**Kick-off: electric tongue jack for travel trailers**

Owners of travel trailers crank the tongue up and down by hand at every stop. Many are older, and they ask for a powered jack that replaces the hand jack on the same A-frame coupler. We plan 20,000 a year.

**Lifting**
- Raise 14 kN through at least 400 mm, and do that full lift in 3 minutes or less. One lift at a time, then a rest.
- Hold 20 kN at full extension without yielding.
- Stay up with the power off.
- Stand on hard ground and on grass at the full 14 kN.

**Fitting**
- The coupler's hole takes a 2 inch (50.8 mm) jack tube. Three 3/8 inch bolts surround it: one 47 mm ahead of the hole's centre, two 18.5 mm behind it and 41 mm to either side.
- Some trailers have a gas locker in the way, so it must also mount a quarter turn round.
- Retracted, it may reach 260 mm below the coupler's top face and 510 mm above it.
- At most 11.5 kg, so that one person can fit it.

**Power and use**
- 12 V trailer battery, on a 30 A fuse.
- With a flat battery, the owner works it with the 9/16 inch socket in the trailer's kit.
- People keep holding the switch at the end of travel. That must do no harm.
- The hitch must be lit for coupling at night.
- The part that stands on the ground must come off without tools.
- It lives outdoors in rain, road spray and sun. It won't be submerged.

**Cost and making**
Factory cost should stay under 90 dollars, packed. We are a metal and plastics components maker. Our presses take sheet but can't form a finished tube, and we can't roll special tube sections.

**Design reasoning**

**What the trailer asks of the jack**

I rate the jack at 15.6 kN (3,500 lbf), a tenth above the 14 kN asked. Three cases size it: lifting 15.6 kN, standing at 20 kN fully extended, and a motor stalled against either end of travel. The third is easily forgotten, yet it decides several pins.

**One leg through the coupler, the motor beside it**

The coupler's round hole fixes a 50.8 mm outer tube. A leg telescopes out of it, driven by a screw inside. A motor above the gears would be simplest, but the main gear's teeth already end 432 mm above the coupler. A 98 mm motor over them makes 530 mm, against 510 allowed. So the motor hangs beside the tube, its cup 10 mm clear, with the toggle under it.

The mounting plate lies on the coupler, and the trailer hangs from it by the three bolts. The load runs up the outer tube to a top plate, then through thrust bearing, spindle, screw, nut and leg to the foot. The gears carry only torque.

Both plates are 8 mm S355. At 20 kN the mounting plate sees 20 kN × 6.6 mm = 132 N m across its middle, where the slots leave 61 mm of width. That is about 200 MPa; 6 mm plate would reach 360 MPa and yield. A second set of slots allows the quarter turn.

**A screw that holds without a brake**

A ball screw would save power but run down under load, and a brake costs money. I take Tr22 × 5. Its lead angle is 4.7°, against a friction angle of 7.1° when greased (friction 0.12).

Fully extended, 457 mm of screw stands as a column. With a 16.4 mm core and pinned ends, π²EI/L² gives 35 kN. Tr18 × 4 would buckle at 16 kN here, and at 21 kN even with 400 mm of travel, which leaves no margin over 20.

Lifting 15.6 kN takes 15.6 kN × 9.75 mm × 0.208 = 32 N m greased, and 40 N m with poor grease (0.17).

**Keeping the leg straight and unturned**

A square leg in a square mouth couldn't turn, but the largest that fits the 45.2 mm bore is 32 mm. With 3 mm walls, 2 mm is left round the thread. So the leg is a round tube, 44.45 × 4 mm, with a milled groove 2.6 mm deep. Our presses can't form a rib in the outer tube, so a pressed key, 61 mm long, is welded into a window at its mouth.

At full stroke only 50 mm of the leg's tube stays inside. The ductile-iron nut therefore has an 8 mm flange and a 35 mm sleeve, which rises round collar and bearing when retracted. That makes 93 mm guided, 2.1 leg diameters, with no added height.

**Two stops for a stalled motor**

Limit switches or a clutch would strain the cost aim. Instead the nut meets solid faces, the spindle's collar above and a screwed-on stop collar below, until a self-resetting 30 A breaker opens. The motor stalls at 1.3 N m; × 69 × 0.85 efficiency gives 76 N m at the screw. Thread and face friction share it: 76 N m / 3.4 mm = 22 kN.

Retracted, that thrust crosses the pin between spindle and screw. It is 8 mm and hardened: 22 kN over two sections of 50 mm² is 220 MPa in shear, with bending on top. Extended, the stop collar's thread takes the thrust and its 5 mm pin only stops rotation.

**Sixty-nine to one**

Lifting 14 kN through 400 mm in 3 minutes is 31 W at the leg, and 100 W at the screw with poor grease. A worm drive at 60% would ask 166 W of the motor; spur gears at 85% ask 117 W. A motor that draws 28 A gives 0.7 N m at 2,200 rpm, or 161 W, so the worm loses.

One spur pair would need a 552-tooth wheel for an 8-tooth motor shaft. Two pairs do it: 8 to 92 teeth at module 0.7, then 12 to 72 at module 1.25. The main gear drives the spindle through a slot and cross pin with 0.8 mm of float, so the trailer's weight never reaches the gears.

**Housing, rain and current**

The gear housing is die-cast aluminium with a tower for the spindle's two bushings. The main gear pushes sideways with 76 N m / 45 mm / cos 20° = 1.8 kN, so the floor under the tower is 5 mm with a 3 mm fillet. An unbroken lip under the cover sheds rain, and the well and switch housing drain.

Return current passes through serrated washers to the top plate and the trailer's frame. Two lamps light the hitch. A rubber plug covers a 27 mm hole over the spindle's 14.2 mm hexagon.

**The foot**

A dished disc, 152 mm across and 3 mm thick, carries a socket of outer-tube stock. The leg stands on the disc, so the lock pin only keeps the foot from dropping off. A spring bail holds the pin and is pulled off its tip by hand.

**How each family is made**

- Tubes, socket and stop collar: sawn from stock tube, then milled, drilled or tapped. The outer tube is powder coated after welding, the leg zinc plated.
- Plates, disc, key and thrust washer: stamped; key and disc are then formed.
- Screw: thread rolled in C45, so its upper end must fit inside the blank's diameter.
- Spindle and nut: turned, milled and cross drilled.
- Main and spur gears: pressed and sintered, with recesses that open along the pressing axis. This is cheaper than cutting 164 teeth.
- Pinion: hobbed from 16MnCr5, case hardened and ground, with journals below the tooth roots.
- Housing and cover: die cast, with draft and machining stock in the seats.
- Motor cup and switch housing: injection moulded in ASA, with even walls. Plug and boot: compression moulded rubber.
- Lock pin: cold headed. Bail: bent from spring wire.

Bought: motor, toggle, breaker, lamps, light switch, 51203 bearing, bushings, pins, Woodruff key, fasteners, grease nipple, grease plug, grommets, stud boots, plywood pad.

**Order of assembly**

1. Weld key and plates to the outer tube, and socket to disc; coat them.
2. Pin spindle to screw. Run on the nut from below, then fit the stop collar and its pin.
3. Slide the leg's tube onto the nut and pin it; add nipple and bearing. Feed all this into the outer tube from below.
4. Fit out the housing with bushings, motor, lamps, breaker, wiring, cup and switch, and push the boots onto the breaker's studs. Lower it over the spindle and screw it on from beneath.
5. Add thrust washer, drive pin, countershaft and main gear. Grease, close the cover, press in the plug.
6. Strap the lead and pin on the foot.

**Check against the brief**

- Lift 14 kN: met while greased. Even 15.6 kN with poor grease needs 40 / (69 × 0.85) = 0.68 N m of the motor's 0.7. A dry thread needs about 0.9 N m, too much for the fuse, so the owner's manual must say when to regrease it through the nipple, reached at 134 mm of lift.
- 30 A: met while lifting, about 25 A at 14 kN and 28 A at 15.6 kN, with poor grease and both lamps lit. Stalled at a stop, the motor draws more, about 52 A; whether the breaker opens before the 30 A fuse blows is to be tested, after comparing their trip curves. If the fuse is quicker, a faster breaker must go in.
- 400 mm in 3 minutes: met, 150 s at 0.7 N m. The unvented motor is good for 3 minutes at a time.
- Travel: met, 457 mm against 400.
- 20 kN extended, hard ground: to be tested. The column bears 35 kN and the bearing about 27 kN.
- 14 kN on grass: to be tested, on a pad. I estimate that the thin disc alone begins to yield near 5 kN, and it would press on the turf with 14 kN / 18,200 mm² = 0.77 MPa, more than most lawns bear. So a loose pad of birch plywood, 300 × 300 × 40 mm, comes in the pack, at some cost and 2.4 kg. It presses with 14 kN / 90,000 mm² = 0.16 MPa, less than half of what the trailer's own tyres do at 0.35 MPa or more. Across its middle it bends with 7 kN × 62 mm = 434 N m, which is 5.4 MPa on average; I estimate 12 MPa under the leg, where such plywood bears about 30.
- Holding unpowered: met by the lead angle, 4.7° against 7.1° of friction; it holds down to a friction of 0.08.
- Height: met, 231 mm below (260 allowed) and 459 mm above (510).
- Mass: met, about 10 kg to lift into place, where 11.5 is the limit. The loose pad's 2.4 kg is not lifted with it.
- Coupler fit and quarter turn: met, with a 50.8 mm tube and two sets of 10.5 mm slots for the 9.5 mm bolts.
- Hand drive: the socket fits; the effort is to be tested. At 14 kN the greased screw takes 28 N m, and the motor is turned along with it.
- Foot off without tools: met; bail and unloaded lock pin, 9.5 mm in 10 mm holes, come out by hand.
- Held switch: to be tested. Running in at full speed may raise the stop loads 1.4 times; the housing floor then bears an estimated 150 MPa of 160. That is too close for an estimate: its stress and fatigue under repeated stops must be calculated, and the 5 mm floor thickened if they fall short.
- Lighting: to be tested.
- Weather: to be tested. The breaker's studs hang under the housing, the supply stud protected only by the battery fuse. Bare, they would let a slipped spanner draw an arc there, perhaps beside a gas locker, so a rubber boot grips each. Its notch lets the wire out and water off.
- Gear life: to be tested. The motor pinion's flanks bear an estimated 1,350 MPa, above the 1,150 for endless running; a jack runs for minutes. The sintered spur gear sees the same pressure and bears less. The brief names no number of lifts; one must be agreed, and both gears' life be worked out for it; if it is short, the spur gear must be hardened or the pair widened.
- 90 dollars: not costed; bought parts, own parts, pad and packing have yet to be priced. Solid stops, the self-locking screw, sintered gears and stock tube serve it.

design.py (build123d, millimetres) builds the pieces and their assembly, and ends with product, the parts list, where each made piece names the folder of its shop programs. Its other words: bodies: what moves as one, the first standing still; joins: how the copies of a body hold; joints: a tree, each at 0 in the pose drawn; after: joints that move first; holds_by: the pair that keeps a setting, or hand, or load; lifted: off the floor for this move; stops: copies that meet at the end of a range; couples: gears, screws, belts and cables; cables: drawn only; order: each copy with the way it comes from, and how far; show: about six seconds of the product at work; stands: false if it is held, hung or bolted down; comes_out: pulls right out; slack: loose by nature, but captive; bends: pressed aside as the other moves; in_place: wound, tied or threaded where it sits; limbs: a latch, tab or flap that bends as part of its piece; carries: the load of its use; yearly: how many are made in a year; spec: the ratings, loads, sizes and flows of such a product; turn: leaves its place by turning. Part 1 of 2:

FILE: design.py
"""Electric trailer tongue jack: 12 V, 15.6 kN, 457 mm stroke, standing retracted in a trailer's coupler."""
from functools import cache
from math import acos, asin, copysign, cos, degrees, hypot, pi, radians, sin, tan

from build123d import *


CUT = Mode.SUBTRACT
UP = (Align.CENTER, Align.CENTER, Align.MIN)
DOWN = (Align.CENTER, Align.CENTER, Align.MAX)


def polar(r, angle, about=(0, 0)):
    return (about[0] + r * cos(radians(angle)), about[1] + r * sin(radians(angle)))


def corners(x, y, about=(0, 0)):
    return [(about[0] + i * x, about[1] + j * y) for i in (-1, 1) for j in (-1, 1)]


# Stem: heights above the ground
STROKE, RATED_LOAD = 457, 15600
OUTER_D, OUTER_WALL, OUTER_Z = 50.8, 2.8, 50  # fits the 2 inch hole of an A-frame coupler; both tubes are cold drawn, their bores true to 0.15
INNER_D, INNER_WALL = 44.45, 4  # 1 3/4 inch tube, thick enough for a milled groove
GROOVE_R, GROOVE_DEPTH = 10, 2.6  # milled where a tube mill would roll it
GROOVE_Y = -(INNER_D / 2 - GROOVE_DEPTH + GROOVE_R)
KEY_W, KEY_L, KEY_T, KEY_R, KEY_PLAY = 19, 61, 2.5, 3, 0.5  # the rib that keeps the leg from turning: a pressed strip, let into the tube's mouth
GREASE_D, GREASE_Z = 16, 405  # plugged; the nipple stands in it at 134 of lift
HEAD_Z = 610
TOP_W, TOP_L, TOP_T, TOP_R, TOP_HOLE = 60, 90, 8, 4, 19
HEAD_SCREWS, HEAD_SCREW_HOLE = corners(19, 37), 9  # for M8 socket screws
SERRATED_T = 0.8  # their washers bite into the top plate, and lead the return current from the housing to the tube
PLATE_D, PLATE_T, PLATE_Z, PLATE_HOLE = 135, 8, 231, 51.2
SLOT_W = 10.5  # for the coupler's three 3/8 inch bolts, which come with the trailer
BOLTS = [((47, 0), 12, 0), ((-18.5, 41), 8, 135), ((-18.5, -41), 8, -135)]  # middle, length and direction of a slot
SLOTS = BOLTS + [((y, -x), length, angle - 90) for (x, y), length, angle in BOLTS]  # the head can also face sideways
FOOT_D, FOOT_T, FOOT_FLAT_D, FOOT_RISE, SOCKET_L = 152.4, 3, 70, 5, 32  # for hard ground; the plywood pad for grass, packed loose, is left off
FOOT_DRAIN = 6
LOCK_D, LOCK_L, LOCK_HOLE, LOCK_Z, LOCK_HEAD_D, LOCK_HEAD_L = 9.5, 63, 10, 20.5, 15, 10
BAIL_D, BAIL_R, BAIL_X, HOOK_X, BAIL_H, BAIL_TILT, BAIL_HOLE = 2.2, 4.5, 30, 26.5, 53, 32, 2.5
BAIL_FORK, HOOK_KNEE, HOOK_FLARE, FERRULE_AT, FERRULE_L = 15, 11, 20, 25, 14
BAIL_FREE = 3  # degrees that the hook is bent in further than it sits: it presses on the socket, and the pin doesn't rattle
BAIL_OPEN, BAIL_SWING = 80, 205  # turned flat and sprung off the pin's tip, it swings until it meets the socket again
STRAP_Z, STRAP_W, STRAP_T = 493, 4.8, 1.3
LEAD_D, LEAD_ANGLE, LEAD_END_Z = 4, -75, 383

# Screw drive
THREAD_D, PITCH = 22, 5  # Tr22 x 5 of ISO 2904, right-handed and self-locking
STALL_TORQUE = 76  # N m on the screw, where the rated load takes 32 to 40; it presses the nut on its stop with 22 kN
BEARING_D, BEARING_H, SPINDLE_D = 35, 12, 17  # thrust ball bearing 51203
COLLAR_D, COLLAR_L, SHOULDER_D, SHOULDER_L, END_D, END_L = 26, 25, 30, 4, 19, 20
ROOT_D, RELIEF_L = 16.4, 5  # the screw's upper end is left unthreaded; a relief below it lets the nut run up to the collar
CROSS_PIN_D, UPPER_PIN_D, UPPER_PIN_L, UPPER_PIN_AT = 6, 8, 30, 11  # the upper pin also takes the nut's thrust at the retracted stop
HEX_AF, HEX_L, HEX_TOP = 14.2, 9, 69  # takes a 9/16 inch socket
NUT_L, NUT_FLANGE, NUT_D, NUT_PIN_AT, NIPPLE_AT, NIPPLE_HOLE = 48, 8, 36.2, 20, 26, 12
GUIDE_D, GUIDE_BORE, GUIDE_L = 44.7, 36.5, 35  # the nut's sleeve rises round collar and bearing to 2 under the top plate: 93 stay in the outer tube at full stroke
STOP_D, STOP_L, STOP_END_L, STOP_PIN_D, STOP_PIN_L = 34, 18, 20, 5, 32  # the stop collar is screwed on: its thread takes the nut's thrust, its pin only keeps it from turning
COLLAR_Z = HEAD_Z - TOP_T - BEARING_H - COLLAR_L
INNER_L = COLLAR_Z - NUT_FLANGE - FOOT_T
STOP_Z = COLLAR_Z - NUT_L - STROKE
SCREW_L = COLLAR_Z + END_L - STOP_Z + STOP_END_L
THREAD_L = SCREW_L - END_L - RELIEF_L
STOP_PIN_AT = STOP_END_L - STOP_L / 2
RUN_PLAY, PRESS, PIN_FIT = 0.05, 0.05, 0.03  # a dowel's hole is reamed PIN_FIT under to hold it, or over to let it slide
PIN_PLAY = 0.3  # beside a face or thread that carries the load, a pin takes only torque and pull
FREE_HOLE = CROSS_PIN_D + PIN_PLAY
PITCHES, TAP_DRILL, TAP_RUN_OUT = {4: 0.7, 8: 1.25}, {4: 3.3, 8: 6.8}, 2

# Gear train: heights above the top plate
MAIN_M, MAIN_Z, PINION_Z, SHIFT, BACKLASH = 1.25, 72, 12, 0.4, 0.05
SPUR_M, SPUR_Z, MOTOR_Z, MOTOR_SHIFT, MOTOR_TIP = 0.7, 92, 8, 0.55, 0.75  # 69 to 1 in all; the motor's teeth are shifted clear of undercut, and topped
COUNTER_ANGLE, MOTOR_ANGLE = -15, 50
COUNTER = polar(MAIN_M * (MAIN_Z + PINION_Z) / 2, COUNTER_ANGLE)
MOTOR = polar(SPUR_M * (SPUR_Z + MOTOR_Z) / 2, MOTOR_ANGLE, COUNTER)
LARGE_BUSH, SMALL_BUSH = (SPINDLE_D, 22, 17), (9.5, 12.7, 8)  # bore, seat, length; pressed in on a mandrel that keeps the bore
TOWER_D, TOWER_H, COUNTER_H, END_PLAY = 28, 39.5, 30, 0.3
SPUR_L, SPUR_W, SPUR_WEB, SPUR_RIM_D, SPUR_HUB_D, PINION_W, JOURNAL_L = 10, 9, 3, 57, 24, 14.5, 8
SPUR_BORE, SPUR_PRESS = 12, 0.02  # the press fit holds about 23 N m; the stalled motor gives 14 there
GEAR_KEY, GEAR_KEY_H, GEAR_KEY_D, KEY_SEAT, KEY_AT = 3, 3.7, 10, 2.5, 5.2  # Woodruff key DIN 6888; alone it would bear 170 MPa at stall
KEY_CENTRE = SPUR_BORE / 2 - KEY_SEAT + GEAR_KEY_D / 2
SPUR_H = COUNTER_H + END_PLAY
UPPER_BUSH_H = SPUR_H + SPUR_L + PINION_W + END_PLAY
WASHER_D, WASHER_T, WASHER_FLAT, PEG_D, PEG = 42, 2, 17, 3.5, polar(14.5, 180)
MAIN_H = TOWER_H + WASHER_T
MAIN_W, MAIN_WEB, MAIN_RIM_D, HUB_D, HUB_L, DRIVE_PIN_L, DRIVE_SLOT_DEPTH = 12, 6, 78, 38, 18, 30, 8
FLOAT = 0.8  # under the drive pin and over the gear's hub, so that only the thrust bearing carries the trailer
DRIVE_PIN_H = MAIN_H + CROSS_PIN_D / 2 + FLOAT

# Gear housing and cover: heights above the top plate
PLAN = [(-54.5, 0, 60), (-46, -46.5, 6), (-4, -52.5, 50), (60, -50.5, 60), (88, -48.5, 6.5),
        (88, 28, 12), (52, 40.7, 40), (-4, 52.5, 40), (-46, 46.5, 6)]  # x, y, corner radius
EAR = [(60, 38, 6), (49.5, 54, 7.5), (37, 44, 6)]  # takes the place of the corner at x = 52, outside the wall
COVER_SCREWS = [(-38.5, -39.5), (-38.5, 39.5), (80.5, -41.5), (47.5, 43)]
CORED_BOSSES, CORED_H = [(-39.5, -40.5), (-39.5, 40.5), COVER_SCREWS[3]], 30  # hollows under the cover's screws
DOWELS, DOWEL_D, DOWEL_L = [(27, -44), (68, 27)], 4, 12  # they line the cover's bushing up with the housing's
BELLY_H, SEAT_H, SEAM_H, ROOF_H, EAVE_H = 13, 20, 45, 73, 53
WALL, FLOOR, COVER_WALL, ROOF, LIP_W, LIP_H = 3.5, 4, 2, 2.5, 1.1, 2  # the lip runs unbroken round the seam
WELL_FLOOR, TOWER_FILLET = 5, 3  # they carry the main gear's side load from the tower to the head screws
WEEP_D, WEEP_L, WEEP_AT = 3, 7, (-TOP_W / 2 - 1, 27.5, WELL_FLOOR + 1.7)  # drains the well; a little low and inward, to pass the screw's boss
RIDGE_X, EAVE_X, CHIN_X, CHEEK_X, CHEEK = (-30, 37), (-54, 88), -31, (-30, -26), 0.7
PLUG_D, PLUG_T, PLUG_SQUEEZE = 42, 4, 0.4
PLUG_BOSS_D, PLUG_BOSS_H, ACCESS_D, ACCESS_L = 39, 3, 27, 4.5  # lets a deep socket through
SCREW_SEAT, SCREW_WELL_D, M4_BOSS_D, M8_BOSS_D, LOCK_T = 6, 9, 8, 14, 0.9  # bosses and seats
LAMP_BOSS_D, LAMP_Y = 42, 56
LAMP_RECESS_D, LAMP_RECESS, LAMP_HOLE = 35, 3.5, 18
ROCKER_HOLE, ROCKER_PANEL, ROCKER_X = 20, 2.8, -41.5  # hole and panel of a 20 mm round rocker switch
ROCKER_AT = Plane((ROCKER_X, 0, BELLY_H + CHIN_X - ROCKER_X), x_dir=(0, 1, 0), z_dir=(-1, 0, -1))
PILOT_D, STUD_HOLE, STUDS = 16, 5.5, [polar(25.4, a, MOTOR) for a in (-26, 154)]  # the motor's M5 studs, 2 inches apart
WIRE_D = 3  # 3 mm2 thin-wall wire for the lamps as for the motor, so that the 30 A breaker protects it all
WIRE_ANGLE, WIRE_HOLE_D = 165, 5  # the lamps' feed comes up clear of the spur gear
WIRE_HOLE = polar(33.2, WIRE_ANGLE, MOTOR)
BREAKER_EARS, EAR_T, BREAKER_STUDS, BREAKER_H = 20, 1.2, 7.5, 20
BOOT_ANGLES = (155, -90)  # where the wires leave the boots on the supply and load studs
BREAKER = (COVER_SCREWS[2][0] - BREAKER_EARS, COVER_SCREWS[2][1])  # its front screw shares a boss with the cover's
BREAKER_SCREWS = [(BREAKER[0] + i * BREAKER_EARS, BREAKER[1]) for i in (-1, 1)]

# Motor cup and switch housing
MOTOR_D, MOTOR_L, STUD_L = 60, 98, 12
CUP_D, CUP_L, CUP_WALL, CUP_FLANGE, CUP_FLANGE_T, CUP_SCREW = 78, 117, 2.5, 80, 4, 33
CUP_SCREWS = corners(CUP_SCREW, CUP_SCREW, MOTOR)
GROMMET_HOLE, GROMMET_AT, CUP_BOSS_D, CUP_BOSS_H = 9.5, 40, 7.5, 14
CUP_WINDOW = (30, 22, 3)  # the toggle's push-on connectors stand up through the cup's floor
BOX_W, BOX_L, BOX_H, BOX_WALL, BOX_FLANGE, BOX_FLANGE_T, BOX_SCREWS = 40, 30, 40, 2, (59, 37), 2.5, corners(25, 14)
NECK_D, NECK_L, PANEL_NUT_T, BOOT_L, TOGGLE_THROW, ROCKER_THROW = 12, 8, 2.5, 24, 14, 12  # the toggle's M12 x 0.75 neck
TOGGLE_W, TOGGLE_L, TOGGLE_H = 29, 18, 20
DRAIN_D, DRAINS = 2.5, [(-14, -11), (14, 11)]  # water runs out and the motor's room breathes
CUP_Z = HEAD_Z + SEAT_H
BOX_Z = CUP_Z - CUP_L - BOX_H

# The trailer's coupler, which the jack lifts
COUPLER_BACK, COUPLER_HALF, WAIST_X, NOSE_X, NOSE_R, COUPLER_H, COUPLER_T, BALL_R = -79.5, 131, 97, 142, 38.5, 26, 3, 35


def rod(d, z0, z1, at=(0, 0), draft=0, mode=Mode.ADD):
    """A round feature from z0 to z1; with draft it is d across at z1 and widens toward z0."""
    with Locations(Plane((*at, z0), x_dir=(1, 0, 0), z_dir=(0, 0, z1 - z0))):
        if draft:
            Cone(d / 2 + abs(z1 - z0) * tan(radians(draft)), d / 2, abs(z1 - z0), align=UP, mode=mode)
        else:
            Cylinder(d / 2, abs(z1 - z0), align=UP, mode=mode)


def drilled(d, depth, at, along):
    with Locations(Plane(at, z_dir=along)):
        Cylinder(d / 2, depth, align=UP, mode=CUT)


def tapped(d, depth, at, along):
    """A thread over its tap drill's hole, which ends in the drill's point."""
    core, deeper = TAP_DRILL[d] / 2, depth + TAP_RUN_OUT * PITCHES[d]
    with Locations(Plane(at, z_dir=along)):
        add(turned([(0, 0), (d / 2, 0), (d / 2, depth), (core, depth), (core, deeper), (0, deeper + core * tan(radians(31)))]), mode=CUT)


def reamed(d, depth, at, along):
    """A blind seat for a dowel, drilled 0.5 deeper."""
    core = DOWEL_D / 2 - 0.1
    with Locations(Plane(at, z_dir=along)):
        add(turned([(0, 0), (d / 2, 0), (d / 2, depth), (core, depth), (core, depth + 0.5), (0, depth + 0.5 + core * tan(radians(31)))]), mode=CUT)


def cross_hole(d, z, length=200):
    with Locations((0, 0, z)):
        Cylinder(d / 2, length, rotation=(0, 90, 0), mode=CUT)


def rounded(points):
    """A face through (x, y, corner radius)."""
    with BuildSketch() as face:
        Polygon(*[p[:2] for p in points], align=None)
        for x, y, r in points:
            if r:
                fillet(face.vertices().sort_by_distance((x, y, 0))[0], r)
    return face.sketch


def turned(points):
    """A solid of revolution through (radius, z) or (radius, z, corner radius)."""
    with BuildPart() as part:
        with BuildSketch(Plane.XZ):
            add(rounded([(*p, 0)[:3] for p in points]))
        revolve(axis=Axis.Z)
    return part.part


def gear(module, teeth, shift, addendum=1):
    """Involute teeth of 20 degrees, the first on +x."""
    pitch_r, alpha = module * teeth / 2, radians(20)
    base, root, tip = pitch_r * cos(alpha), pitch_r + module * (shift - 1.25), pitch_r + module * (shift + addendum)
    thick = module * (pi / 2 + 2 * shift * tan(alpha)) - BACKLASH
    half = lambda r: degrees(thick / 2 / pitch_r + tan(alpha) - alpha - tan(acos(base / r)) + acos(base / r))
    foot = max(base + 0.01, root + 0.25 * module)
    radii, step = [foot + (tip - foot) * k / 4 for k in range(5)], 360 / teeth
    with BuildSketch() as face:
        with BuildLine():
            for a in (k * step for k in range(teeth)):
                Spline([polar(r, a - half(r)) for r in radii])
                RadiusArc(polar(tip, a - half(tip)), polar(tip, a + half(tip)), -tip)
                Spline([polar(r, a + half(r)) for r in radii])
                ThreePointArc(polar(foot, a + half(foot)), polar(root, a + step / 2), polar(foot, a + step - half(foot)))
        make_face()
    return face.sketch


# ---- Stem

def key_window():
    with BuildPart() as part:
        with BuildSketch(Plane.XZ):
            RectangleRounded(KEY_W, 2 * KEY_L, KEY_R)
        extrude(amount=OUTER_D)
    return part.part


def make_outer_tube():
    length = HEAD_Z - TOP_T - OUTER_Z
    with BuildPart() as part:
        rod(OUTER_D, 0, length)
        rod(OUTER_D - 2 * OUTER_WALL, 0, length, mode=CUT)
        add(key_window(), mode=CUT)
        drilled(GREASE_D, OUTER_D, (0, 0, GREASE_Z - OUTER_Z), (0, 1, 0))
    return part.part


def ribbed_bore(grow=0):
    """The outer tube's bore with the key's rib in it; grown by the strip's thickness, the key's outside."""
    with BuildSketch() as face:
        Circle(OUTER_D / 2 - OUTER_WALL + grow)
        with Locations((0, GROOVE_Y)):
            Circle(GROOVE_R - KEY_PLAY - grow, mode=CUT)
        fillet(vertices().sort_by(Axis.Y)[:2], KEY_T + grow)
    return face.sketch


def make_guide_key():
    with BuildPart() as part:
        with BuildSketch():
            add(ribbed_bore(KEY_T))
            add(ribbed_bore(), mode=CUT)
        extrude(amount=KEY_L)
        add(key_window(), mode=Mode.INTERSECT)
    return part.part


def make_top_plate():
    with BuildPart() as part:
        with BuildSketch():
            RectangleRounded(TOP_W, TOP_L, TOP_R)
            Circle(TOP_HOLE / 2, mode=CUT)
            with Locations(*HEAD_SCREWS):
                Circle(HEAD_SCREW_HOLE / 2, mode=CUT)
        extrude(amount=TOP_T)
    return part.part


def make_mounting_plate():
    with BuildPart() as part:
        with BuildSketch():
            Circle(PLATE_D / 2)
            Circle(PLATE_HOLE / 2, mode=CUT)
            for at, length, angle in SLOTS:
                with Locations(at):
                    SlotCenterToCenter(length, SLOT_W, rotation=angle, mode=CUT)
        extrude(amount=PLATE_T)
    return part.part


def grooved(d):
    with BuildSketch() as face:
        Circle(d / 2)
        with Locations((0, GROOVE_Y)):
            Circle(GROOVE_R, mode=CUT)
    return face.sketch


def make_inner_tube():
    top = INNER_L + NUT_FLANGE
    with BuildPart() as part:
        extrude(grooved(INNER_D), INNER_L)
        rod(INNER_D - 2 * INNER_WALL, 0, INNER_L, mode=CUT)
        cross_hole(LOCK_HOLE, LOCK_Z - FOOT_T)
        cross_hole(FREE_HOLE, top - NUT_PIN_AT)
        drilled(NIPPLE_HOLE, INNER_D, (0, 0, top - NIPPLE_AT), (0, 1, 0))
    return part.part


def make_lead_nut():
    """Origin on the face that stops the leg against the spindle's collar. The groove runs on through its sleeve, so the leg slides in and out past the key"""
    with BuildPart() as part:
        with BuildSketch(Plane.XY.offset(-NUT_FLANGE)):
            add(grooved(GUIDE_D))
        extrude(amount=NUT_FLANGE + GUIDE_L)
        rod(GUIDE_BORE, 0, GUIDE_L, mode=CUT)
        rod(NUT_D, 0, -NUT_L)
        chamfer(part.edges().sort_by(Axis.Z)[0], 0.5)
        rod(THREAD_D, 0, -NUT_L, mode=CUT)
        cross_hole(CROSS_PIN_D - PIN_FIT, -NUT_PIN_AT)
        drilled(6, NUT_D, (0, 0, -NIPPLE_AT), (0, 1, 0))
    return part.part


def make_stop_collar():
    """The nut ends its stroke on it"""
    with BuildPart() as part:
        rod(STOP_D, 0, STOP_L)
        rod(THREAD_D, 0, STOP_L, mode=CUT)
        cross_hole(STOP_PIN_D + PIN_PLAY, STOP_L / 2)
    return part.part


RELIEF_PROFILE = [(ROOT_D / 2, THREAD_L), (ROOT_D / 2, SCREW_L - END_L + 0.5), (END_D / 2 - RUN_PLAY, SCREW_L - END_L + 3)]


def make_lead_screw():
    """Origin at its lower end"""
    r, root, end = THREAD_D / 2, ROOT_D / 2, END_D / 2 - RUN_PLAY
    with BuildPart() as part:
        add(turned([(0, 0), (root, 0), (r, r - root), (r, THREAD_L - r + root),
                    *RELIEF_PROFILE, (end, SCREW_L - 1), (end - 1, SCREW_L), (0, SCREW_L)]))
        cross_hole(STOP_PIN_D - PIN_FIT, STOP_PIN_AT)
        cross_hole(UPPER_PIN_D + PIN_PLAY, SCREW_L - END_L + UPPER_PIN_AT)
    return part.part


SPINDLE_L = HEAD_Z + HEX_TOP - COLLAR_Z
COLLAR_PROFILE = [(COLLAR_D / 2 - 0.5, 0), (COLLAR_D / 2, 0.5), (COLLAR_D / 2, COLLAR_L - SHOULDER_L - 2), (SHOULDER_D / 2, COLLAR_L - SHOULDER_L), (SHOULDER_D / 2, COLLAR_L)]
JOURNAL_PROFILE = [((SPINDLE_D - RUN_PLAY) / 2, COLLAR_L), ((SPINDLE_D - RUN_PLAY) / 2, SPINDLE_L - 1.5), (7, SPINDLE_L)]


def make_spindle():
    """Origin under its collar"""
    with BuildPart() as part:
        add(turned([(0, 0), *COLLAR_PROFILE, *JOURNAL_PROFILE, (0, SPINDLE_L)]))
        rod(END_D, 0, END_L, mode=CUT)
        with BuildSketch(Plane.XY.offset(SPINDLE_L)):
            Circle(SPINDLE_D)
            RegularPolygon(HEX_AF / 2, 6, major_radius=False, mode=CUT)
        extrude(amount=-HEX_L, mode=CUT)
        cross_hole(UPPER_PIN_D + 0.1, UPPER_PIN_AT)
        cross_hole(CROSS_PIN_D + PIN_FIT, HEAD_Z + DRIVE_PIN_H - COLLAR_Z)  # the main gear's slot keeps the drive pin in
    return part.part


def dish(lift, reach=FOOT_D / 2):
    """All that lies above one face of the foot: flat under the socket, curving up to the rim."""
    flat = FOOT_FLAT_D / 2
    curve = ((FOOT_D / 2 - flat) ** 2 + FOOT_RISE ** 2) / (2 * FOOT_RISE)
    with BuildPart() as part:
        with BuildSketch(Plane.XZ):
            with BuildLine():
                arc = CenterArc((flat, curve), curve - lift, -90, degrees(asin((reach - flat) / (curve - lift))))
                Polyline(arc @ 1, (reach, 30), (0, 30), (0, lift), arc @ 0)
            make_face()
        revolve(axis=Axis.Z)
    return part.part


def make_foot_disc():
    with BuildPart() as part:
        add(dish(0))
        add(dish(FOOT_T, FOOT_D / 2 + 1), mode=CUT)
        rod(FOOT_DRAIN, 0, FOOT_T, mode=CUT)
    return part.part


def make_foot_socket():
    with BuildPart() as part:
        rod(OUTER_D, 0, SOCKET_L)
        rod(OUTER_D - 2 * OUTER_WALL, 0, SOCKET_L, mode=CUT)
        cross_hole(LOCK_HOLE, LOCK_Z - FOOT_T)
    return part.part


BAIL_AT = BAIL_X - OUTER_D / 2

LOCK_PROFILE = [(0, -LOCK_HEAD_L), (LOCK_HEAD_D / 2, -LOCK_HEAD_L, 0.8), (LOCK_HEAD_D / 2, 0, 0.5), (LOCK_D / 2, 0, 0.25),
                (LOCK_D / 2, LOCK_L - 2), (LOCK_D / 2 - 0.7, LOCK_L), (0, LOCK_L)]


def make_lock_pin():
    with BuildPart() as part:
        add(turned(LOCK_PROFILE))
        cross_hole(BAIL_HOLE, -BAIL_AT)
    return part.part

def bail_path():
    """Both ends spring into the pin's head; the loop in the middle hooks over its tip and flares out for a finger."""
    w, eye, fork = BAIL_D / 2 + 0.1, (LOCK_D + BAIL_D) / 2 + 0.1, FERRULE_AT - 2
    knee, down = Vector(HOOK_X, 0, HOOK_KNEE), Vector(sin(radians(HOOK_FLARE)), 0, -cos(radians(HOOK_FLARE)))
    loop, side = knee + down * (HOOK_KNEE + 1.2), Vector(0, eye, 0)
    with BuildLine() as path:
        for s in (1, -1):
            FilletPolyline((-BAIL_X, s * 1.5, 0), (-BAIL_X, s * BAIL_FORK, 0), (-BAIL_X, s * w, fork), (-BAIL_X, s * w, BAIL_H),
                           (HOOK_X, s * w, BAIL_H), (HOOK_X, s * w, fork), knee + side * s, loop + side * s, radius=BAIL_R)
        ThreePointArc(loop + side, loop + down * eye, loop - side)
    return path.wire()


def make_bail():
    path = bail_path()
    with BuildPart() as part:
        with BuildSketch(Plane(path @ 0, z_dir=path % 0)):
            Circle(BAIL_D / 2)
        sweep(path=path)
    return part.part


# ---- Gears

def make_main_gear():
    with BuildPart() as part:
        extrude(gear(MAIN_M, MAIN_Z, -SHIFT), MAIN_W, dir=(0, 0, 1))
        rod(MAIN_RIM_D, MAIN_WEB, MAIN_W, mode=CUT)
        rod(HUB_D, MAIN_WEB, HUB_L)
        rod(SPINDLE_D, 0, HUB_L, mode=CUT)
        with BuildSketch():
            RectangleRounded(DRIVE_PIN_L + 1, CROSS_PIN_D + 0.2, 0.8)
        extrude(amount=DRIVE_SLOT_DEPTH, mode=CUT)
    return part.part


def keyed_bore(d):
    with BuildSketch() as face:
        Circle(d / 2)
        RectangleRounded(SPUR_BORE / 2 + GEAR_KEY_H - KEY_SEAT + 0.5, GEAR_KEY + 0.02, 0.5, align=(Align.MIN, Align.CENTER))
    return face.sketch


def make_spur_gear():
    """Origin on its flat upper face."""
    with BuildPart() as part:
        extrude(gear(SPUR_M, SPUR_Z, -MOTOR_SHIFT), SPUR_W, dir=(0, 0, -1))
        rod(SPUR_RIM_D, -SPUR_WEB, -SPUR_W, mode=CUT)
        rod(SPUR_HUB_D, -SPUR_WEB, -SPUR_L)
        extrude(keyed_bore(SPUR_BORE), SPUR_L, dir=(0, 0, -1), mode=CUT)
    return part.part


JOURNAL_D, SPUR_SEAT_D = SMALL_BUSH[0] - 0.03, SPUR_BORE + SPUR_PRESS


def make_pinion():
    """Origin on the shoulder that the spur gear lies against."""
    with BuildPart() as part:
        rod(JOURNAL_D, -SPUR_L - JOURNAL_L, PINION_W + JOURNAL_L)
        chamfer(part.edges().filter_by(GeomType.CIRCLE), 0.5)
        add(turned([(0, -SPUR_L), (SPUR_SEAT_D / 2 - 0.3, -SPUR_L), (SPUR_SEAT_D / 2, 0.3 - SPUR_L), (SPUR_SEAT_D / 2, 0), (0, 0)]))
        extrude(gear(MAIN_M, PINION_Z, SHIFT), PINION_W, dir=(0, 0, 1))
        with Locations((KEY_CENTRE, 0, -KEY_AT)):
            Cylinder(GEAR_KEY_D / 2, GEAR_KEY, rotation=(90, 0, 0), mode=CUT)
    return part.part


def make_thrust_washer():
    """Its flat clears the spur gear; a peg of the housing keeps it from turning."""
    with BuildPart() as part:
        with BuildSketch():
            Circle(WASHER_D / 2)
            split(bisect_by=Plane.YZ.offset(WASHER_FLAT), keep=Keep.BOTTOM)
            fillet(vertices().group_by(Axis.X)[-1], 2)
            Circle(SPINDLE_D / 2 + 0.2, mode=CUT)
            with Locations(PEG):
                Circle(PEG_D / 2 + 0.25, mode=CUT)
        extrude(amount=WASHER_T)
    return part.part


# ---- Head

@cache
def outline(inset=0):
    """The head's outline at the seam; inside the walls it runs past the ear."""
    with BuildSketch() as face:
        add(rounded(PLAN if inset > 0 else PLAN[:6] + EAR + PLAN[7:]))
        if inset:
            offset(amount=-inset)
    return face.sketch


def drafted(face, z0, z1, draft):
    """A face at z0, drawn in by the draft on its way to z1."""
    with BuildPart() as part:
        start = face.face().moved(Pos(0, 0, z0))
        extrude(start if z1 > z0 else -start, abs(z1 - z0), taper=draft)
    return part.part


def slab(w, l, r, at=(0, 0)):
    with BuildSketch() as face:
        with Locations(at):
            RectangleRounded(w, l, r)
    return face.sketch


def wall_boss(d, z0, z1, at, draft):
    """A boss, d across at its end z1, that runs out into the nearest walls."""
    to_end = at not in (COVER_SCREWS[3], BREAKER_SCREWS[0], *DOWELS)
    out = [copysign(10, at[0]) * to_end, copysign(10, at[1])]
    root = d + 2 * abs(z1 - z0) * tan(radians(draft))
    return drafted(slab(root + 2 * abs(out[0]), root + 2 * abs(out[1]), root / 2 - 0.5, (at[0] + out[0], at[1] + out[1])), z0, z1, draft)


def boss(d, z0, z1, at, draft, r=1):
    """A free-standing boss, d across at its end z1, with a fillet where it stands on z0."""
    way, root = copysign(1, z1 - z0), d / 2 + abs(z1 - z0) * tan(radians(draft))
    return Pos(*at) * turned([(0, z0 - way), (root + r + 0.2, z0 - way), (root + r + 0.2, z0), (root, z0, r), (d / 2, z1), (0, z1)])


def across(points):
    """A side view through (x, z, corner radius), drawn out across the head."""
    with BuildPart() as part:
        with BuildSketch(Plane.XZ):
            add(rounded(points))
        extrude(amount=100, both=True)
    return part.part


def eaves(part, way=1):
    """The edges where a body's roof, or its floor, meets its walls."""
    flat = part.faces().filter_by(lambda f: way * f.normal_at().Z > 0.5)
    return [e for e in flat.edges() if sum(e in f.edges() for f in flat) == 1]


def chin(inset=0):
    """What lies under the sloping rear face."""
    x = CHIN_X + inset * 2 ** 0.5
    return across([(x + 10, BELLY_H - 10, 0), (x - 40, BELLY_H + 40, 0), (x - 40, BELLY_H - 10, 0)])


@cache
def housing_body():
    """The housing's outside, parted at the motor's seat."""
    spread = (SEAM_H - SEAT_H) * tan(radians(1))
    with BuildPart() as part:
        add(drafted(outline(-spread), SEAT_H, BELLY_H, 3))
        fillet(part.edges().group_by(Axis.Z)[0], 3.5)
        add(drafted(slab(CUP_FLANGE + 42, CUP_FLANGE + 42, 6, (MOTOR[0] + 20, MOTOR[1] + 20)), BELLY_H - 1, SEAT_H, 4), mode=CUT)
        add(drafted(outline(-spread), SEAT_H, SEAM_H, 1))
        with BuildPart():  # the rear end stands proud, to carry the cover's screws
            add(drafted(outline(-spread - CHEEK), SEAT_H, SEAM_H, 2.3))
            add(across([(-70, SEAT_H, 0), (CHEEK_X[1], SEAT_H, 0), (CHEEK_X[0], SEAM_H, 0), (-70, SEAM_H, 0)]), mode=Mode.INTERSECT)
        add(chin(), mode=CUT)
        add(drafted(slab(TOP_W + 0.8, TOP_L + 0.8, TOP_R), SEAT_H - 4, 0, 1.5))
        add(drafted(slab(CUP_FLANGE, CUP_FLANGE, 6, MOTOR), SEAT_H, SEAT_H + FLOOR, 1.5))
        with Locations((0, 0, SEAT_H)):
            Cylinder(LAMP_BOSS_D / 2, 2 * LAMP_Y, rotation=(90, 0, 0))
        split(bisect_by=Plane.XY)
    return part.part


@cache
def housing_casting():
    floor_h, deck_h = BELLY_H + FLOOR, SEAT_H + FLOOR
    inside = drafted(outline(WALL), SEAM_H, WALL, 2)
    with BuildPart() as well:  # in the base, round the spindle and the lamps' stems
        add(drafted(slab(TOP_W - 2 * WALL, TOP_L - 2 * WALL, TOP_R), floor_h + 1, WELL_FLOOR, 3))
        fillet(well.edges().group_by(Axis.Z)[0], 1)
        with Locations((0, 0, SEAT_H)):
            Cylinder(SEAT_H - WELL_FLOOR - 0.5, 2 * LAMP_Y, rotation=(90, 0, 0))
        add(inside, mode=Mode.INTERSECT)
        for at in HEAD_SCREWS:
            add(wall_boss(M8_BOSS_D, 0, floor_h + 1, at, 3), mode=CUT)
    with BuildPart() as room:
        add(inside)
        split(bisect_by=Plane.XY.offset(floor_h))
        add(chin(ROCKER_PANEL), mode=CUT)
        add(drafted(slab(CUP_FLANGE + 49, CUP_FLANGE + 49, 9, (MOTOR[0] + 20, MOTOR[1] + 20)), floor_h, deck_h, 4), mode=CUT)
        fillet(eaves(room, -1), 1)
        add(well.part)
        add(boss(TOWER_D, WELL_FLOOR, TOWER_H, (0, 0), 2, TOWER_FILLET), mode=CUT)
        add(boss(PEG_D + 2, WELL_FLOOR, TOWER_H, PEG, 1.5), mode=CUT)
        rod(PEG_D, TOWER_H, TOWER_H + WASHER_T - 0.3, PEG, 5, CUT)
        add(boss(SMALL_BUSH[1] + 7, deck_h, COUNTER_H, COUNTER, 4), mode=CUT)
        for at in COVER_SCREWS + DOWELS:
            add(wall_boss(M4_BOSS_D, BELLY_H, SEAM_H, at, 1.5), mode=CUT)
        add(wall_boss(M4_BOSS_D, BELLY_H, deck_h + 2, BREAKER_SCREWS[0], 3), mode=CUT)
    with BuildPart() as lip:
        add(drafted(outline(WALL - LIP_W), SEAM_H, SEAM_H + LIP_H, 4))
        add(drafted(outline(WALL - 0.1), SEAM_H + LIP_H, SEAM_H, 2.9), mode=CUT)
    with BuildPart() as part:
        add(housing_body())
        add(room.part, mode=CUT)
        add(lip.part)
        for at in CUP_SCREWS:
            rod(M4_BOSS_D + 2, SEAT_H, deck_h + (8 if at == CUP_SCREWS[1] else 3), at, 4)
        for at in CORED_BOSSES:
            rod(5, BELLY_H, CORED_H, at, 3, CUT)
        for z in (BELLY_H, SEAM_H):
            rod(2.4, z, CORED_H, BREAKER_SCREWS[1], 1.3, CUT)
        for s in (-1, 1):
            with Locations(Plane((0, s * LAMP_Y, SEAT_H), z_dir=(0, -s, 0))):
                Cone(LAMP_RECESS_D / 2 + 0.3, LAMP_RECESS_D / 2, LAMP_RECESS, align=UP, mode=CUT)
    return part.part


# Tapped holes: places, thread, face, way in, depth of thread
HOUSING_TAPS = [(COVER_SCREWS, 4, SEAM_H, -1, 11), (HEAD_SCREWS, 8, 0, 1, 20), (CUP_SCREWS, 4, SEAT_H, 1, 8.5), (BREAKER_SCREWS, 4, BELLY_H, 1, 9)]
COUNTER_DEPTH = SMALL_BUSH[2] + 0.3


def make_gear_housing():
    with BuildPart() as part:
        add(housing_casting())
        rod(LARGE_BUSH[1], 0, TOWER_H, mode=CUT)
        rod(SMALL_BUSH[1], COUNTER_H, COUNTER_H - COUNTER_DEPTH, COUNTER, mode=CUT)
        for d, at in [(PILOT_D, MOTOR), (WIRE_HOLE_D, WIRE_HOLE), *[(STUD_HOLE, at) for at in STUDS]]:
            rod(d, SEAT_H, SEAT_H + FLOOR, at, mode=CUT)
        for places, d, z, way, depth in HOUSING_TAPS:
            for at in places:
                tapped(d, depth, (*at, z), (0, 0, way))
        for at in DOWELS:
            reamed(DOWEL_D - PIN_FIT, DOWEL_L / 2, (*at, SEAM_H), (0, 0, -1))
        for s in (-1, 1):
            drilled(LAMP_HOLE, 12, (0, s * LAMP_Y, SEAT_H), (0, -s, 0))
        drilled(ROCKER_HOLE, ROCKER_PANEL + 2, ROCKER_AT.origin, -ROCKER_AT.z_dir)
        drilled(WEEP_D, WEEP_L, WEEP_AT, (1, 0, 0))
    return part.part


def roof(inset=0):
    """The cover's side view: flat over the main gear, falling to both ends."""
    fall = [(ROOF_H - EAVE_H) / abs(e - r) for e, r in zip(EAVE_X, RIDGE_X)]
    ridge = [r - s * inset * (hypot(1, f) - 1) / f for r, f, s in zip(RIDGE_X, fall, (-1, 1))]
    top, low = ROOF_H - inset, SEAM_H - 5
    return across([(ridge[0] - (top - low) / fall[0], low, 0), (ridge[1] + (top - low) / fall[1], low, 0), (ridge[1], top, 8), (ridge[0], top, 8)])


@cache
def cover_body():
    with BuildPart() as part:
        add(drafted(outline(), SEAM_H, ROOF_H + 1, 1))
        add(roof(), mode=Mode.INTERSECT)
        fillet(eaves(part), 1.5)
        rod(PLUG_BOSS_D, ROOF_H, ROOF_H + PLUG_BOSS_H, draft=15)
    return part.part


@cache
def cover_casting():
    lip_h = ROOF_H + PLUG_BOSS_H - ACCESS_L
    with BuildPart() as room:
        add(drafted(outline(COVER_WALL), SEAM_H, ROOF_H, 2))
        add(roof(ROOF), mode=Mode.INTERSECT)
        fillet(eaves(room), 1)
        add(boss(HUB_D - 2, ROOF_H - ROOF, MAIN_H + HUB_L + FLOAT, (0, 0), 3), mode=CUT)  # keeps the main gear down on the drive pin
        rod(SMALL_BUSH[1] + 6, ROOF_H, UPPER_BUSH_H, COUNTER, 3, CUT)
        for at in COVER_SCREWS:
            add(wall_boss(SCREW_WELL_D + 4, ROOF_H, SEAM_H, at, 2), mode=CUT)
        for at in DOWELS:
            add(wall_boss(M4_BOSS_D - 0.5, ROOF_H, SEAM_H, at, 1.5), mode=CUT)
    with BuildPart() as groove:  # takes the housing's lip through the bosses
        add(drafted(outline(COVER_WALL), SEAM_H, SEAM_H + LIP_H + 0.4, 2))
        add(drafted(outline(WALL + 0.2), SEAM_H + LIP_H + 0.4, SEAM_H, 5), mode=CUT)
    with BuildPart() as part:
        add(cover_body())
        add(room.part, mode=CUT)
        add(groove.part, mode=CUT)
        rod(ACCESS_D + 3, MAIN_H + HUB_L, lip_h, draft=3, mode=CUT)
        rod(ACCESS_D, ROOF_H + PLUG_BOSS_H, lip_h, draft=4, mode=CUT)
        for at in COVER_SCREWS:
            rod(SCREW_WELL_D, ROOF_H, SEAM_H + SCREW_SEAT, at, 2.3, CUT)
            rod(4.5, SEAM_H + SCREW_SEAT, SEAM_H, at, 4, CUT)
    return part.part


def make_cover():
    with BuildPart() as part:
        add(cover_casting())
        rod(SMALL_BUSH[1], UPPER_BUSH_H, UPPER_BUSH_H + COUNTER_DEPTH, COUNTER, mode=CUT)
        for at in DOWELS:
            reamed(DOWEL_D + PIN_FIT, DOWEL_L / 2 + 1, (*at, SEAM_H), (0, 0, 1))
    return part.part


def make_access_plug():
    """Origin under its flange; the skirt presses in the cover's hole, and the bead under its rim draws the flange tight."""
    r, hole, bead = PLUG_D / 2, ACCESS_D / 2, PLUG_SQUEEZE - ACCESS_L
    skirt = hole + PLUG_SQUEEZE
    with BuildPart() as part:
        add(turned([(0, 2), (hole - 2, 2, 0.5), (hole - 2, bead - 3), (hole - 0.6, bead - 3), (skirt + 0.6, bead - 0.5), (skirt + 0.6, bead),
                    (skirt, bead), (skirt, 2, 0.5), (r - 4.5, 2, 0.5), (r - 3, 0), (r, 0), (r - 0.1, 1.5), (r - 4.5, PLUG_T), (0, PLUG_T)]))
    return part.part


CUP_DRAFT = 1
CUP_END_D = CUP_D - 2 * CUP_L * tan(radians(CUP_DRAFT))
GROMMET_Y = -(CUP_D / 2 - GROMMET_AT * tan(radians(CUP_DRAFT)))


def cup_body():
    with BuildPart() as part:
        rod(CUP_END_D, 0, -CUP_L, draft=CUP_DRAFT)
        fillet(part.edges().sort_by(Axis.Z)[0], 3.5)
        add(drafted(slab(CUP_FLANGE, CUP_FLANGE, 6), 0, -CUP_FLANGE_T, 1))
        fillet(part.faces().filter_by(Plane.XY).sort_by(Axis.Z)[1].inner_wires()[0].edges(), 0.8)
    return part.part


def make_motor_cup():
    """Origin on the face of its flange."""
    floor = CUP_WALL - CUP_L
    with BuildPart() as part:
        add(cup_body())
        with BuildPart(mode=CUT) as room:
            rod(CUP_END_D - 2 * CUP_WALL, 0, floor, draft=CUP_DRAFT)
            fillet(room.edges().sort_by(Axis.Z)[0], 1)
        for at in BOX_SCREWS:
            rod(CUP_BOSS_D - 0.4, floor, CUP_BOSS_H - CUP_L, at, 1)
            rod(3, -CUP_L, CUP_BOSS_H - CUP_L - 2, at, 0.5, CUT)
        for at in corners(CUP_SCREW, CUP_SCREW):
            rod(4.5, 0, -CUP_FLANGE_T, at, mode=CUT)
        add(drafted(slab(*CUP_WINDOW), floor, -CUP_L, 0), mode=CUT)
        drilled(GROMMET_HOLE, CUP_D, (0, 0, -GROMMET_AT), (0, -1, 0))
    return part.part


BOX_SPREAD = 2 * BOX_H * tan(radians(1))


def box_body():
    with BuildPart() as part:
        add(drafted(slab(BOX_W + BOX_SPREAD, BOX_L + BOX_SPREAD, 4), BOX_H, 0, 1))
        fillet(part.edges().group_by(Axis.Z)[0], 2)
        add(drafted(slab(*BOX_FLANGE, 4), BOX_H, BOX_H - BOX_FLANGE_T, 2))
        fillet(part.faces().filter_by(Plane.XY).sort_by(Axis.Z)[1].inner_wires()[0].edges(), 0.5)
    return part.part


def make_switch_housing():
    """Origin under its floor."""
    with BuildPart() as part:
        add(box_body())
        with BuildPart(mode=CUT) as room:
            add(drafted(slab(BOX_W + BOX_SPREAD - 2 * BOX_WALL, BOX_L + BOX_SPREAD - 2 * BOX_WALL, 2), BOX_H, BOX_WALL, 1))
            fillet(eaves(room, -1), 0.6)
        for s in (-1, 1):  # ribs keep the toggle from turning
            add(drafted(slab(14, 1.2, 0.5, (0, s * (TOGGLE_L / 2 + 0.9))), BOX_WALL, BOX_WALL + 3, 1))
        rod(NECK_D + 0.3, 0, BOX_WALL, mode=CUT)  # for the toggle's M12 neck
        for at in DRAINS:
            rod(DRAIN_D, 0, BOX_WALL, at, mode=CUT)
        for at in BOX_SCREWS:
            rod(4.2, BOX_H, BOX_H - BOX_FLANGE_T, at, mode=CUT)
    return part.part


def make_switch_boot():
    """Origin on its rim; it covers the panel nut and grips the switch's neck."""
    nut, neck, grip = -PANEL_NUT_T - 0.2, BOX_WALL - NECK_L, NECK_D / 2 - 0.65
    with BuildPart() as part:
        add(turned([(9, 0), (10.5, 0), (10.5, nut - 1.5, 1.5), (grip + 2, nut - 1.5, 0.5), (grip + 2, neck - 1.6, 1.2), (4.7, neck - 1.6, 0.5), (4.5, -BOOT_L, 3.5), (0, -BOOT_L),
                    (0, 1.4 - BOOT_L), (3.1, 1.4 - BOOT_L, 2.2), (3.3, neck - 0.2), (grip, neck - 0.2), (grip, nut), (9, nut)]))
    return part.part


# ---- Bought parts

def ring(bore, outside, height):
    with BuildPart() as part:
        rod(outside, 0, height)
        rod(bore, 0, height, mode=CUT)
    return part.part


def pin(d, length):
    with BuildPart() as part:
        rod(d, 0, length)
        chamfer(part.edges().filter_by(GeomType.CIRCLE), d / 10)
    return part.part


def bushing(bore, seat, length):
    inner, outer, lead = bore / 2, (seat + PRESS) / 2, seat / 2 - 0.1
    with BuildPart() as part:
        add(turned([(inner, 0), (lead - 0.4, 0), (lead, 0.4), (outer, 0.4), (outer, length - 0.4), (lead, length - 0.4), (lead - 0.4, length), (inner, length)]))
    return part.part


def pan_screw(d, length, head=8, height=3.1, point=0.5):
    with BuildPart() as part:
        add(turned([(0, -length), (max(d / 2 - point, 0.4), -length), (d / 2, point - length), (d / 2, 0), (head / 2, 0), (head / 2, height, 1.7), (0, height)]))
        with BuildSketch(Plane.XY.offset(height)):
            Rectangle(4.4, 1)
            Rectangle(1, 4.4)
        extrude(amount=-1.8, mode=CUT)
    return part.part


def make_socket_screw():
    with BuildPart() as part:
        add(turned([(0, -25), (3.4, -25), (4, -24.4), (4, 0), (6.5, 0), (6.5, 8, 0.8), (0, 8)]))
        with BuildSketch(Plane.XY.offset(8)):
            RegularPolygon(3, 6, major_radius=False)
        extrude(amount=-4.4, mode=CUT)
    return part.part


def hex_nut(bore, af, height):
    with BuildPart() as part:
        with BuildSketch():
            RegularPolygon(af / 2, 6, major_radius=False)
            Circle(bore / 2, mode=CUT)
        extrude(amount=height)
    return part.part


def make_lock_nut():
    with BuildPart() as part:
        add(hex_nut(5, 8, 4.7))
        add(Pos(0, 0, 4.7) * ring(5, 7.5, 1.5))
    return part.part

def make_bearing_shaft_ring():
    with BuildPart() as part:
        add(ring(SPINDLE_D, BEARING_D, 3.5))
        with Locations((0, 0, BEARING_H / 2)):
            with PolarLocations(13, 10):
                Sphere(2.8)
    return part.part


def make_bearing_housing_ring():
    with BuildPart() as part:
        add(ring(SPINDLE_D + 2, BEARING_D, 3.5))
        with Locations((0, 0, 3.5 - BEARING_H / 2)):
            Torus(13, 2.82, mode=CUT)
    return part.part


COTTER_AT = UPPER_PIN_L - 3.5

def make_upper_pin():
    with BuildPart() as part:
        add(turned([(0, -3), (7, -3, 1), (7, 0), (UPPER_PIN_D / 2, 0), (UPPER_PIN_D / 2, UPPER_PIN_L, 1.2), (0, UPPER_PIN_L)]))
        cross_hole(2, COTTER_AT)
    return part.part


def make_cotter_pin():
    with BuildPart() as part:
        rod(1.8, -4.6, 4.6)
        with Locations((0, 0, -5.9)):
            Torus(1.3, 0.5, rotation=(0, 90, 0))
        with Locations((0, 0, 4.5)):
            Box(0.9, 8, 0.9)
    return part.part


def make_grease_nipple():
    with BuildPart() as part:
        add(hex_nut(2, 7, 3))
        rod(6, 0, -5.5)
        rod(2, 0, -5.5, mode=CUT)
        rod(2, 3, 1.5, draft=45, mode=CUT)
    return part.part


def make_grease_plug():
    """Origin under its flange; it ends within the tube's wall, clear of the leg."""
    r, end = GREASE_D / 2 + 0.15, 0.3 - OUTER_WALL
    with BuildPart() as part:
        add(turned([(0, 1.2), (r + 1.5, 1.2, 0.8), (r + 1.5, 0), (r, 0), (r, end + 0.3), (r - 0.3, end), (r - 1.5, end), (r - 1.5, 0), (0, 0)]))
    return part.part


def make_gear_key():
    """Origin in the centre of its arc."""
    with BuildPart() as part:
        Cylinder(GEAR_KEY_D / 2, GEAR_KEY, rotation=(90, 0, 0))
        split(bisect_by=Plane.YZ.offset(GEAR_KEY_H - GEAR_KEY_D / 2), keep=Keep.BOTTOM)
    return part.part


def make_ferrule():
    with BuildPart() as part:
        with BuildSketch():
            SlotOverall(2 * BAIL_D + 2.7, BAIL_D + 2.5, rotation=90)
            SlotOverall(2 * BAIL_D + 0.2, BAIL_D, rotation=90, mode=CUT)
        extrude(amount=FERRULE_L)
    return part.part


MOTOR_LEADS = [(-20, 6), (20, 6)]


def make_motor():
    with BuildPart() as part:
        rod(MOTOR_D, 0, -MOTOR_L)
        fillet(part.edges().sort_by(Axis.Z)[0], 3)
        rod(PILOT_D - RUN_PLAY, 0, FLOOR)
        rod(9.05, FLOOR, -20, mode=CUT)
        for x, y in STUDS:
            rod(5, 0, STUD_L, (x - MOTOR[0], y - MOTOR[1]))
        for at in MOTOR_LEADS:
            rod(WIRE_D + 2, -MOTOR_L, -MOTOR_L - 2, at)
    return part.part


def make_motor_shaft():
    plain = SPUR_H - SEAT_H - 2
    with BuildPart() as part:
        rod(9, -20, plain)
        with BuildSketch(Plane.XY.offset(plain)):
            add(gear(SPUR_M, MOTOR_Z, MOTOR_SHIFT, MOTOR_TIP))
        extrude(amount=SPUR_L + 2 + END_PLAY)
    return part.part


def make_breaker():
    with BuildPart() as part:
        with BuildSketch():
            SlotCenterToCenter(2 * BREAKER_EARS, 10)
            with GridLocations(2 * BREAKER_EARS, 1, 2, 1):
                Circle(2.25, mode=CUT)
        extrude(amount=-EAR_T)
        extrude(slab(30, 20, 3), -BREAKER_H)
        for s in (-1, 1):
            rod(5, -BREAKER_H, -BREAKER_H - 13, (s * BREAKER_STUDS, 0))
    return part.part


def make_stud_boot():
    """Origin on its rim, which meets the breaker; its tip grips the stud, and a notch toward +x lets the wire out and water off."""
    with BuildPart() as part:
        add(turned([(0, -14.7), (4.2, -14.7, 1), (4.2, -9.5), (6.7, -9.5, 1), (6.7, 0), (5.2, 0), (5.2, -8), (2.35, -8), (2.35, -13.2), (0, -13.2)]))
        with Locations((2.5, 0, 0)):
            Box(5, LEAD_D + 1, 8, align=(Align.MIN, Align.CENTER, Align.MAX), mode=CUT)
    return part.part


TOGGLE_TAGS, PIVOT_DEPTH = corners(10, 5), NECK_L - 2


def make_toggle_switch():
    """Origin on the face that lies on the panel."""
    with BuildPart() as part:
        Box(TOGGLE_W, TOGGLE_L, TOGGLE_H, align=UP)
        rod(NECK_D, 0, -NECK_L)
        rod(8, 0, -NECK_L, mode=CUT)
        with Locations((0, 0, -PIVOT_DEPTH)):
            Cylinder(0.75, NECK_D - 2, rotation=(90, 0, 0))
        with Locations(*[(*at, TOGGLE_H) for at in TOGGLE_TAGS]):
            Box(0.8, 6.3, 8, align=UP)
    return part.part


def make_toggle_lever():
    with BuildPart() as part:
        add(turned([(0, 3), (2.5, 3, 2), (2.2, -3), (2.9, -18, 2.5), (0, -18)]))
        Cylinder(0.8, 10, rotation=(90, 0, 0), mode=CUT)
    return part.part


ROCKER_LEADS, ROCKER_L = [(-4, 6), (4, 6)], 10  # its leads leave low on its back, 12 under the main gear


def make_light_switch():
    r, back = ROCKER_HOLE / 2 - 0.1, -ROCKER_PANEL - 0.05
    with BuildPart() as part:
        add(turned([(0, -ROCKER_L), (r, -ROCKER_L), (r, back - 3), (r + 0.7, back), (r, back), (r, 0), (11.5, 0), (11.5, 2, 1), (8.5, 2), (8.5, -5), (0, -5)]))
        Cylinder(0.75, 18, rotation=(0, 90, 0))
        for at in ROCKER_LEADS:
            rod(WIRE_D + 1, -ROCKER_L, -ROCKER_L - 1.5, at)
    return part.part


def make_rocker():
    with BuildPart() as part:
        add(turned([(0, -2), (7.5, -2), (7.5, 4.5, 1), (0, 4)]))
        Cylinder(0.8, 18, rotation=(0, 90, 0), mode=CUT)
    return part.part


LAMP_STEM, LAMP_BARB = 22, 10


def make_lamp():
    with BuildPart() as part:
        add(turned([(0, -LAMP_STEM), (LAMP_HOLE / 2 - 0.5, -LAMP_STEM), (LAMP_HOLE / 2 + 0.04, 2 - LAMP_STEM), (LAMP_HOLE / 2 + 0.04, 0.3 - LAMP_RECESS), (17, 0.3 - LAMP_RECESS), (17, 0),
                    (19, 0), (19, 3.5), (20.5, 3.5), (20.5, 7), (18.5, 10), (17.5, 10), (17.5, 25, 14.5), (0, 25)]))
        with BuildSketch(Plane.YZ):  # two barbs spring out behind the wall
            with Locations((0, -LAMP_BARB)):
                Trapezoid(LAMP_HOLE + 1.4, 4, 78, rotation=180, align=(Align.CENTER, Align.MIN))
        extrude(amount=1.5, both=True)
        with Locations((-4, 0, -LAMP_STEM), (4, 0, -LAMP_STEM)):
            Box(0.8, 4.8, 6, align=DOWN)
    return part.part


def make_grommet():
    r, back = GROMMET_HOLE / 2, -CUP_WALL - 1.8
    with BuildPart() as part:
        add(turned([(0, 1.5), (r + 2, 1.5, 0.7), (r + 2, 0), (r, 0), (r, back + 1.5), (r + 1.5, back + 1.5), (r + 1.5, back, 0.7), (0, back)]))
        with BuildSketch():
            SlotOverall(2 * WIRE_D, WIRE_D)  # closes round two wires
        extrude(amount=back, both=True, mode=CUT)
    return part.part


def make_wire_sleeve():
    r, bore = WIRE_HOLE_D / 2, WIRE_D / 2
    with BuildPart() as part:
        add(turned([(bore, 1), (r + 1, 1, 0.5), (r + 1, 0), (r, 0), (r, -FLOOR), (r + 0.5, -FLOOR), (r - 0.3, -FLOOR - 2), (bore, -FLOOR - 2)]))
    return part.part


LEAD_AT = polar((OUTER_D + LEAD_D) / 2, LEAD_ANGLE)


def make_strap():
    r, reach = OUTER_D / 2, (OUTER_D + LEAD_D) / 2
    wrap = degrees(acos((r - LEAD_D / 2) / reach))
    with BuildPart() as part:
        with BuildSketch():
            for grow, mode in ((STRAP_T, Mode.ADD), (0, CUT)):
                with BuildSketch(mode=mode):
                    with BuildLine():
                        round_tube = CenterArc((0, 0), r + grow, LEAD_ANGLE + wrap, 360 - 2 * wrap)
                        round_lead = CenterArc(LEAD_AT, LEAD_D / 2 + grow, LEAD_ANGLE - wrap, 2 * wrap)
                        Line(round_tube @ 1, round_lead @ 0)
                        Line(round_lead @ 1, round_tube @ 0)
                    make_face()
            with PolarLocations(r + 2.5, 1, 60):
                RectangleRounded(4, 7, 0.8)
        extrude(amount=STRAP_W)
    return part.part


def make_washer_packet():
    """Origin in its eye."""
    with BuildPart() as part:
        with BuildSketch(Plane.XZ):
            with Locations((0, 6)):
                RectangleRounded(20, 76, 2, align=(Align.CENTER, Align.MAX))
        extrude(amount=1, both=True)
    return part.part


def make_coupler():
    """Origin on its top face."""
    with BuildPart() as part:
        for inset, mode in ((0, Mode.ADD), (COUPLER_T, CUT)):
            with BuildPart(mode=mode) as shell:
                with BuildSketch(Plane.XY.offset(-inset)):
                    Polygon((COUPLER_BACK, -COUPLER_HALF), (WAIST_X, -NOSE_R), (NOSE_X, -NOSE_R), (NOSE_X, NOSE_R), (WAIST_X, NOSE_R), (COUPLER_BACK, COUPLER_HALF), align=None)
                    with Locations((NOSE_X, 0)):
                        Circle(NOSE_R)
                    if inset:
                        offset(amount=-inset, kind=Kind.INTERSECTION)
                extrude(amount=inset - COUPLER_H)
                fillet(shell.edges().group_by(Axis.Z)[-1], 6 - inset)
                with Locations((NOSE_X, 0, 0)):
                    r = BALL_R - inset
                    add(turned([(0, -8), (r, -8), (r, 3 + r, r - 0.5), (0, 3 + r)]))
        rod(OUTER_D + 1, 0, -COUPLER_T, mode=CUT)
        for at, _, _ in BOLTS:
            rod(9.5, 0, -COUPLER_T, at, mode=CUT)
    return part.part


def head(at, h):
    return (*at, HEAD_Z + h)


def facing(at, way, x=None):
    return Plane(at, x_dir=x, z_dir=way).location


X, Y, Z, NX, NY, NZ = (1, 0, 0), (0, 1, 0), (0, 0, 1), (-1, 0, 0), (0, -1, 0), (0, 0, -1)
ON_HEAD = Pos(0, 0, HEAD_Z)
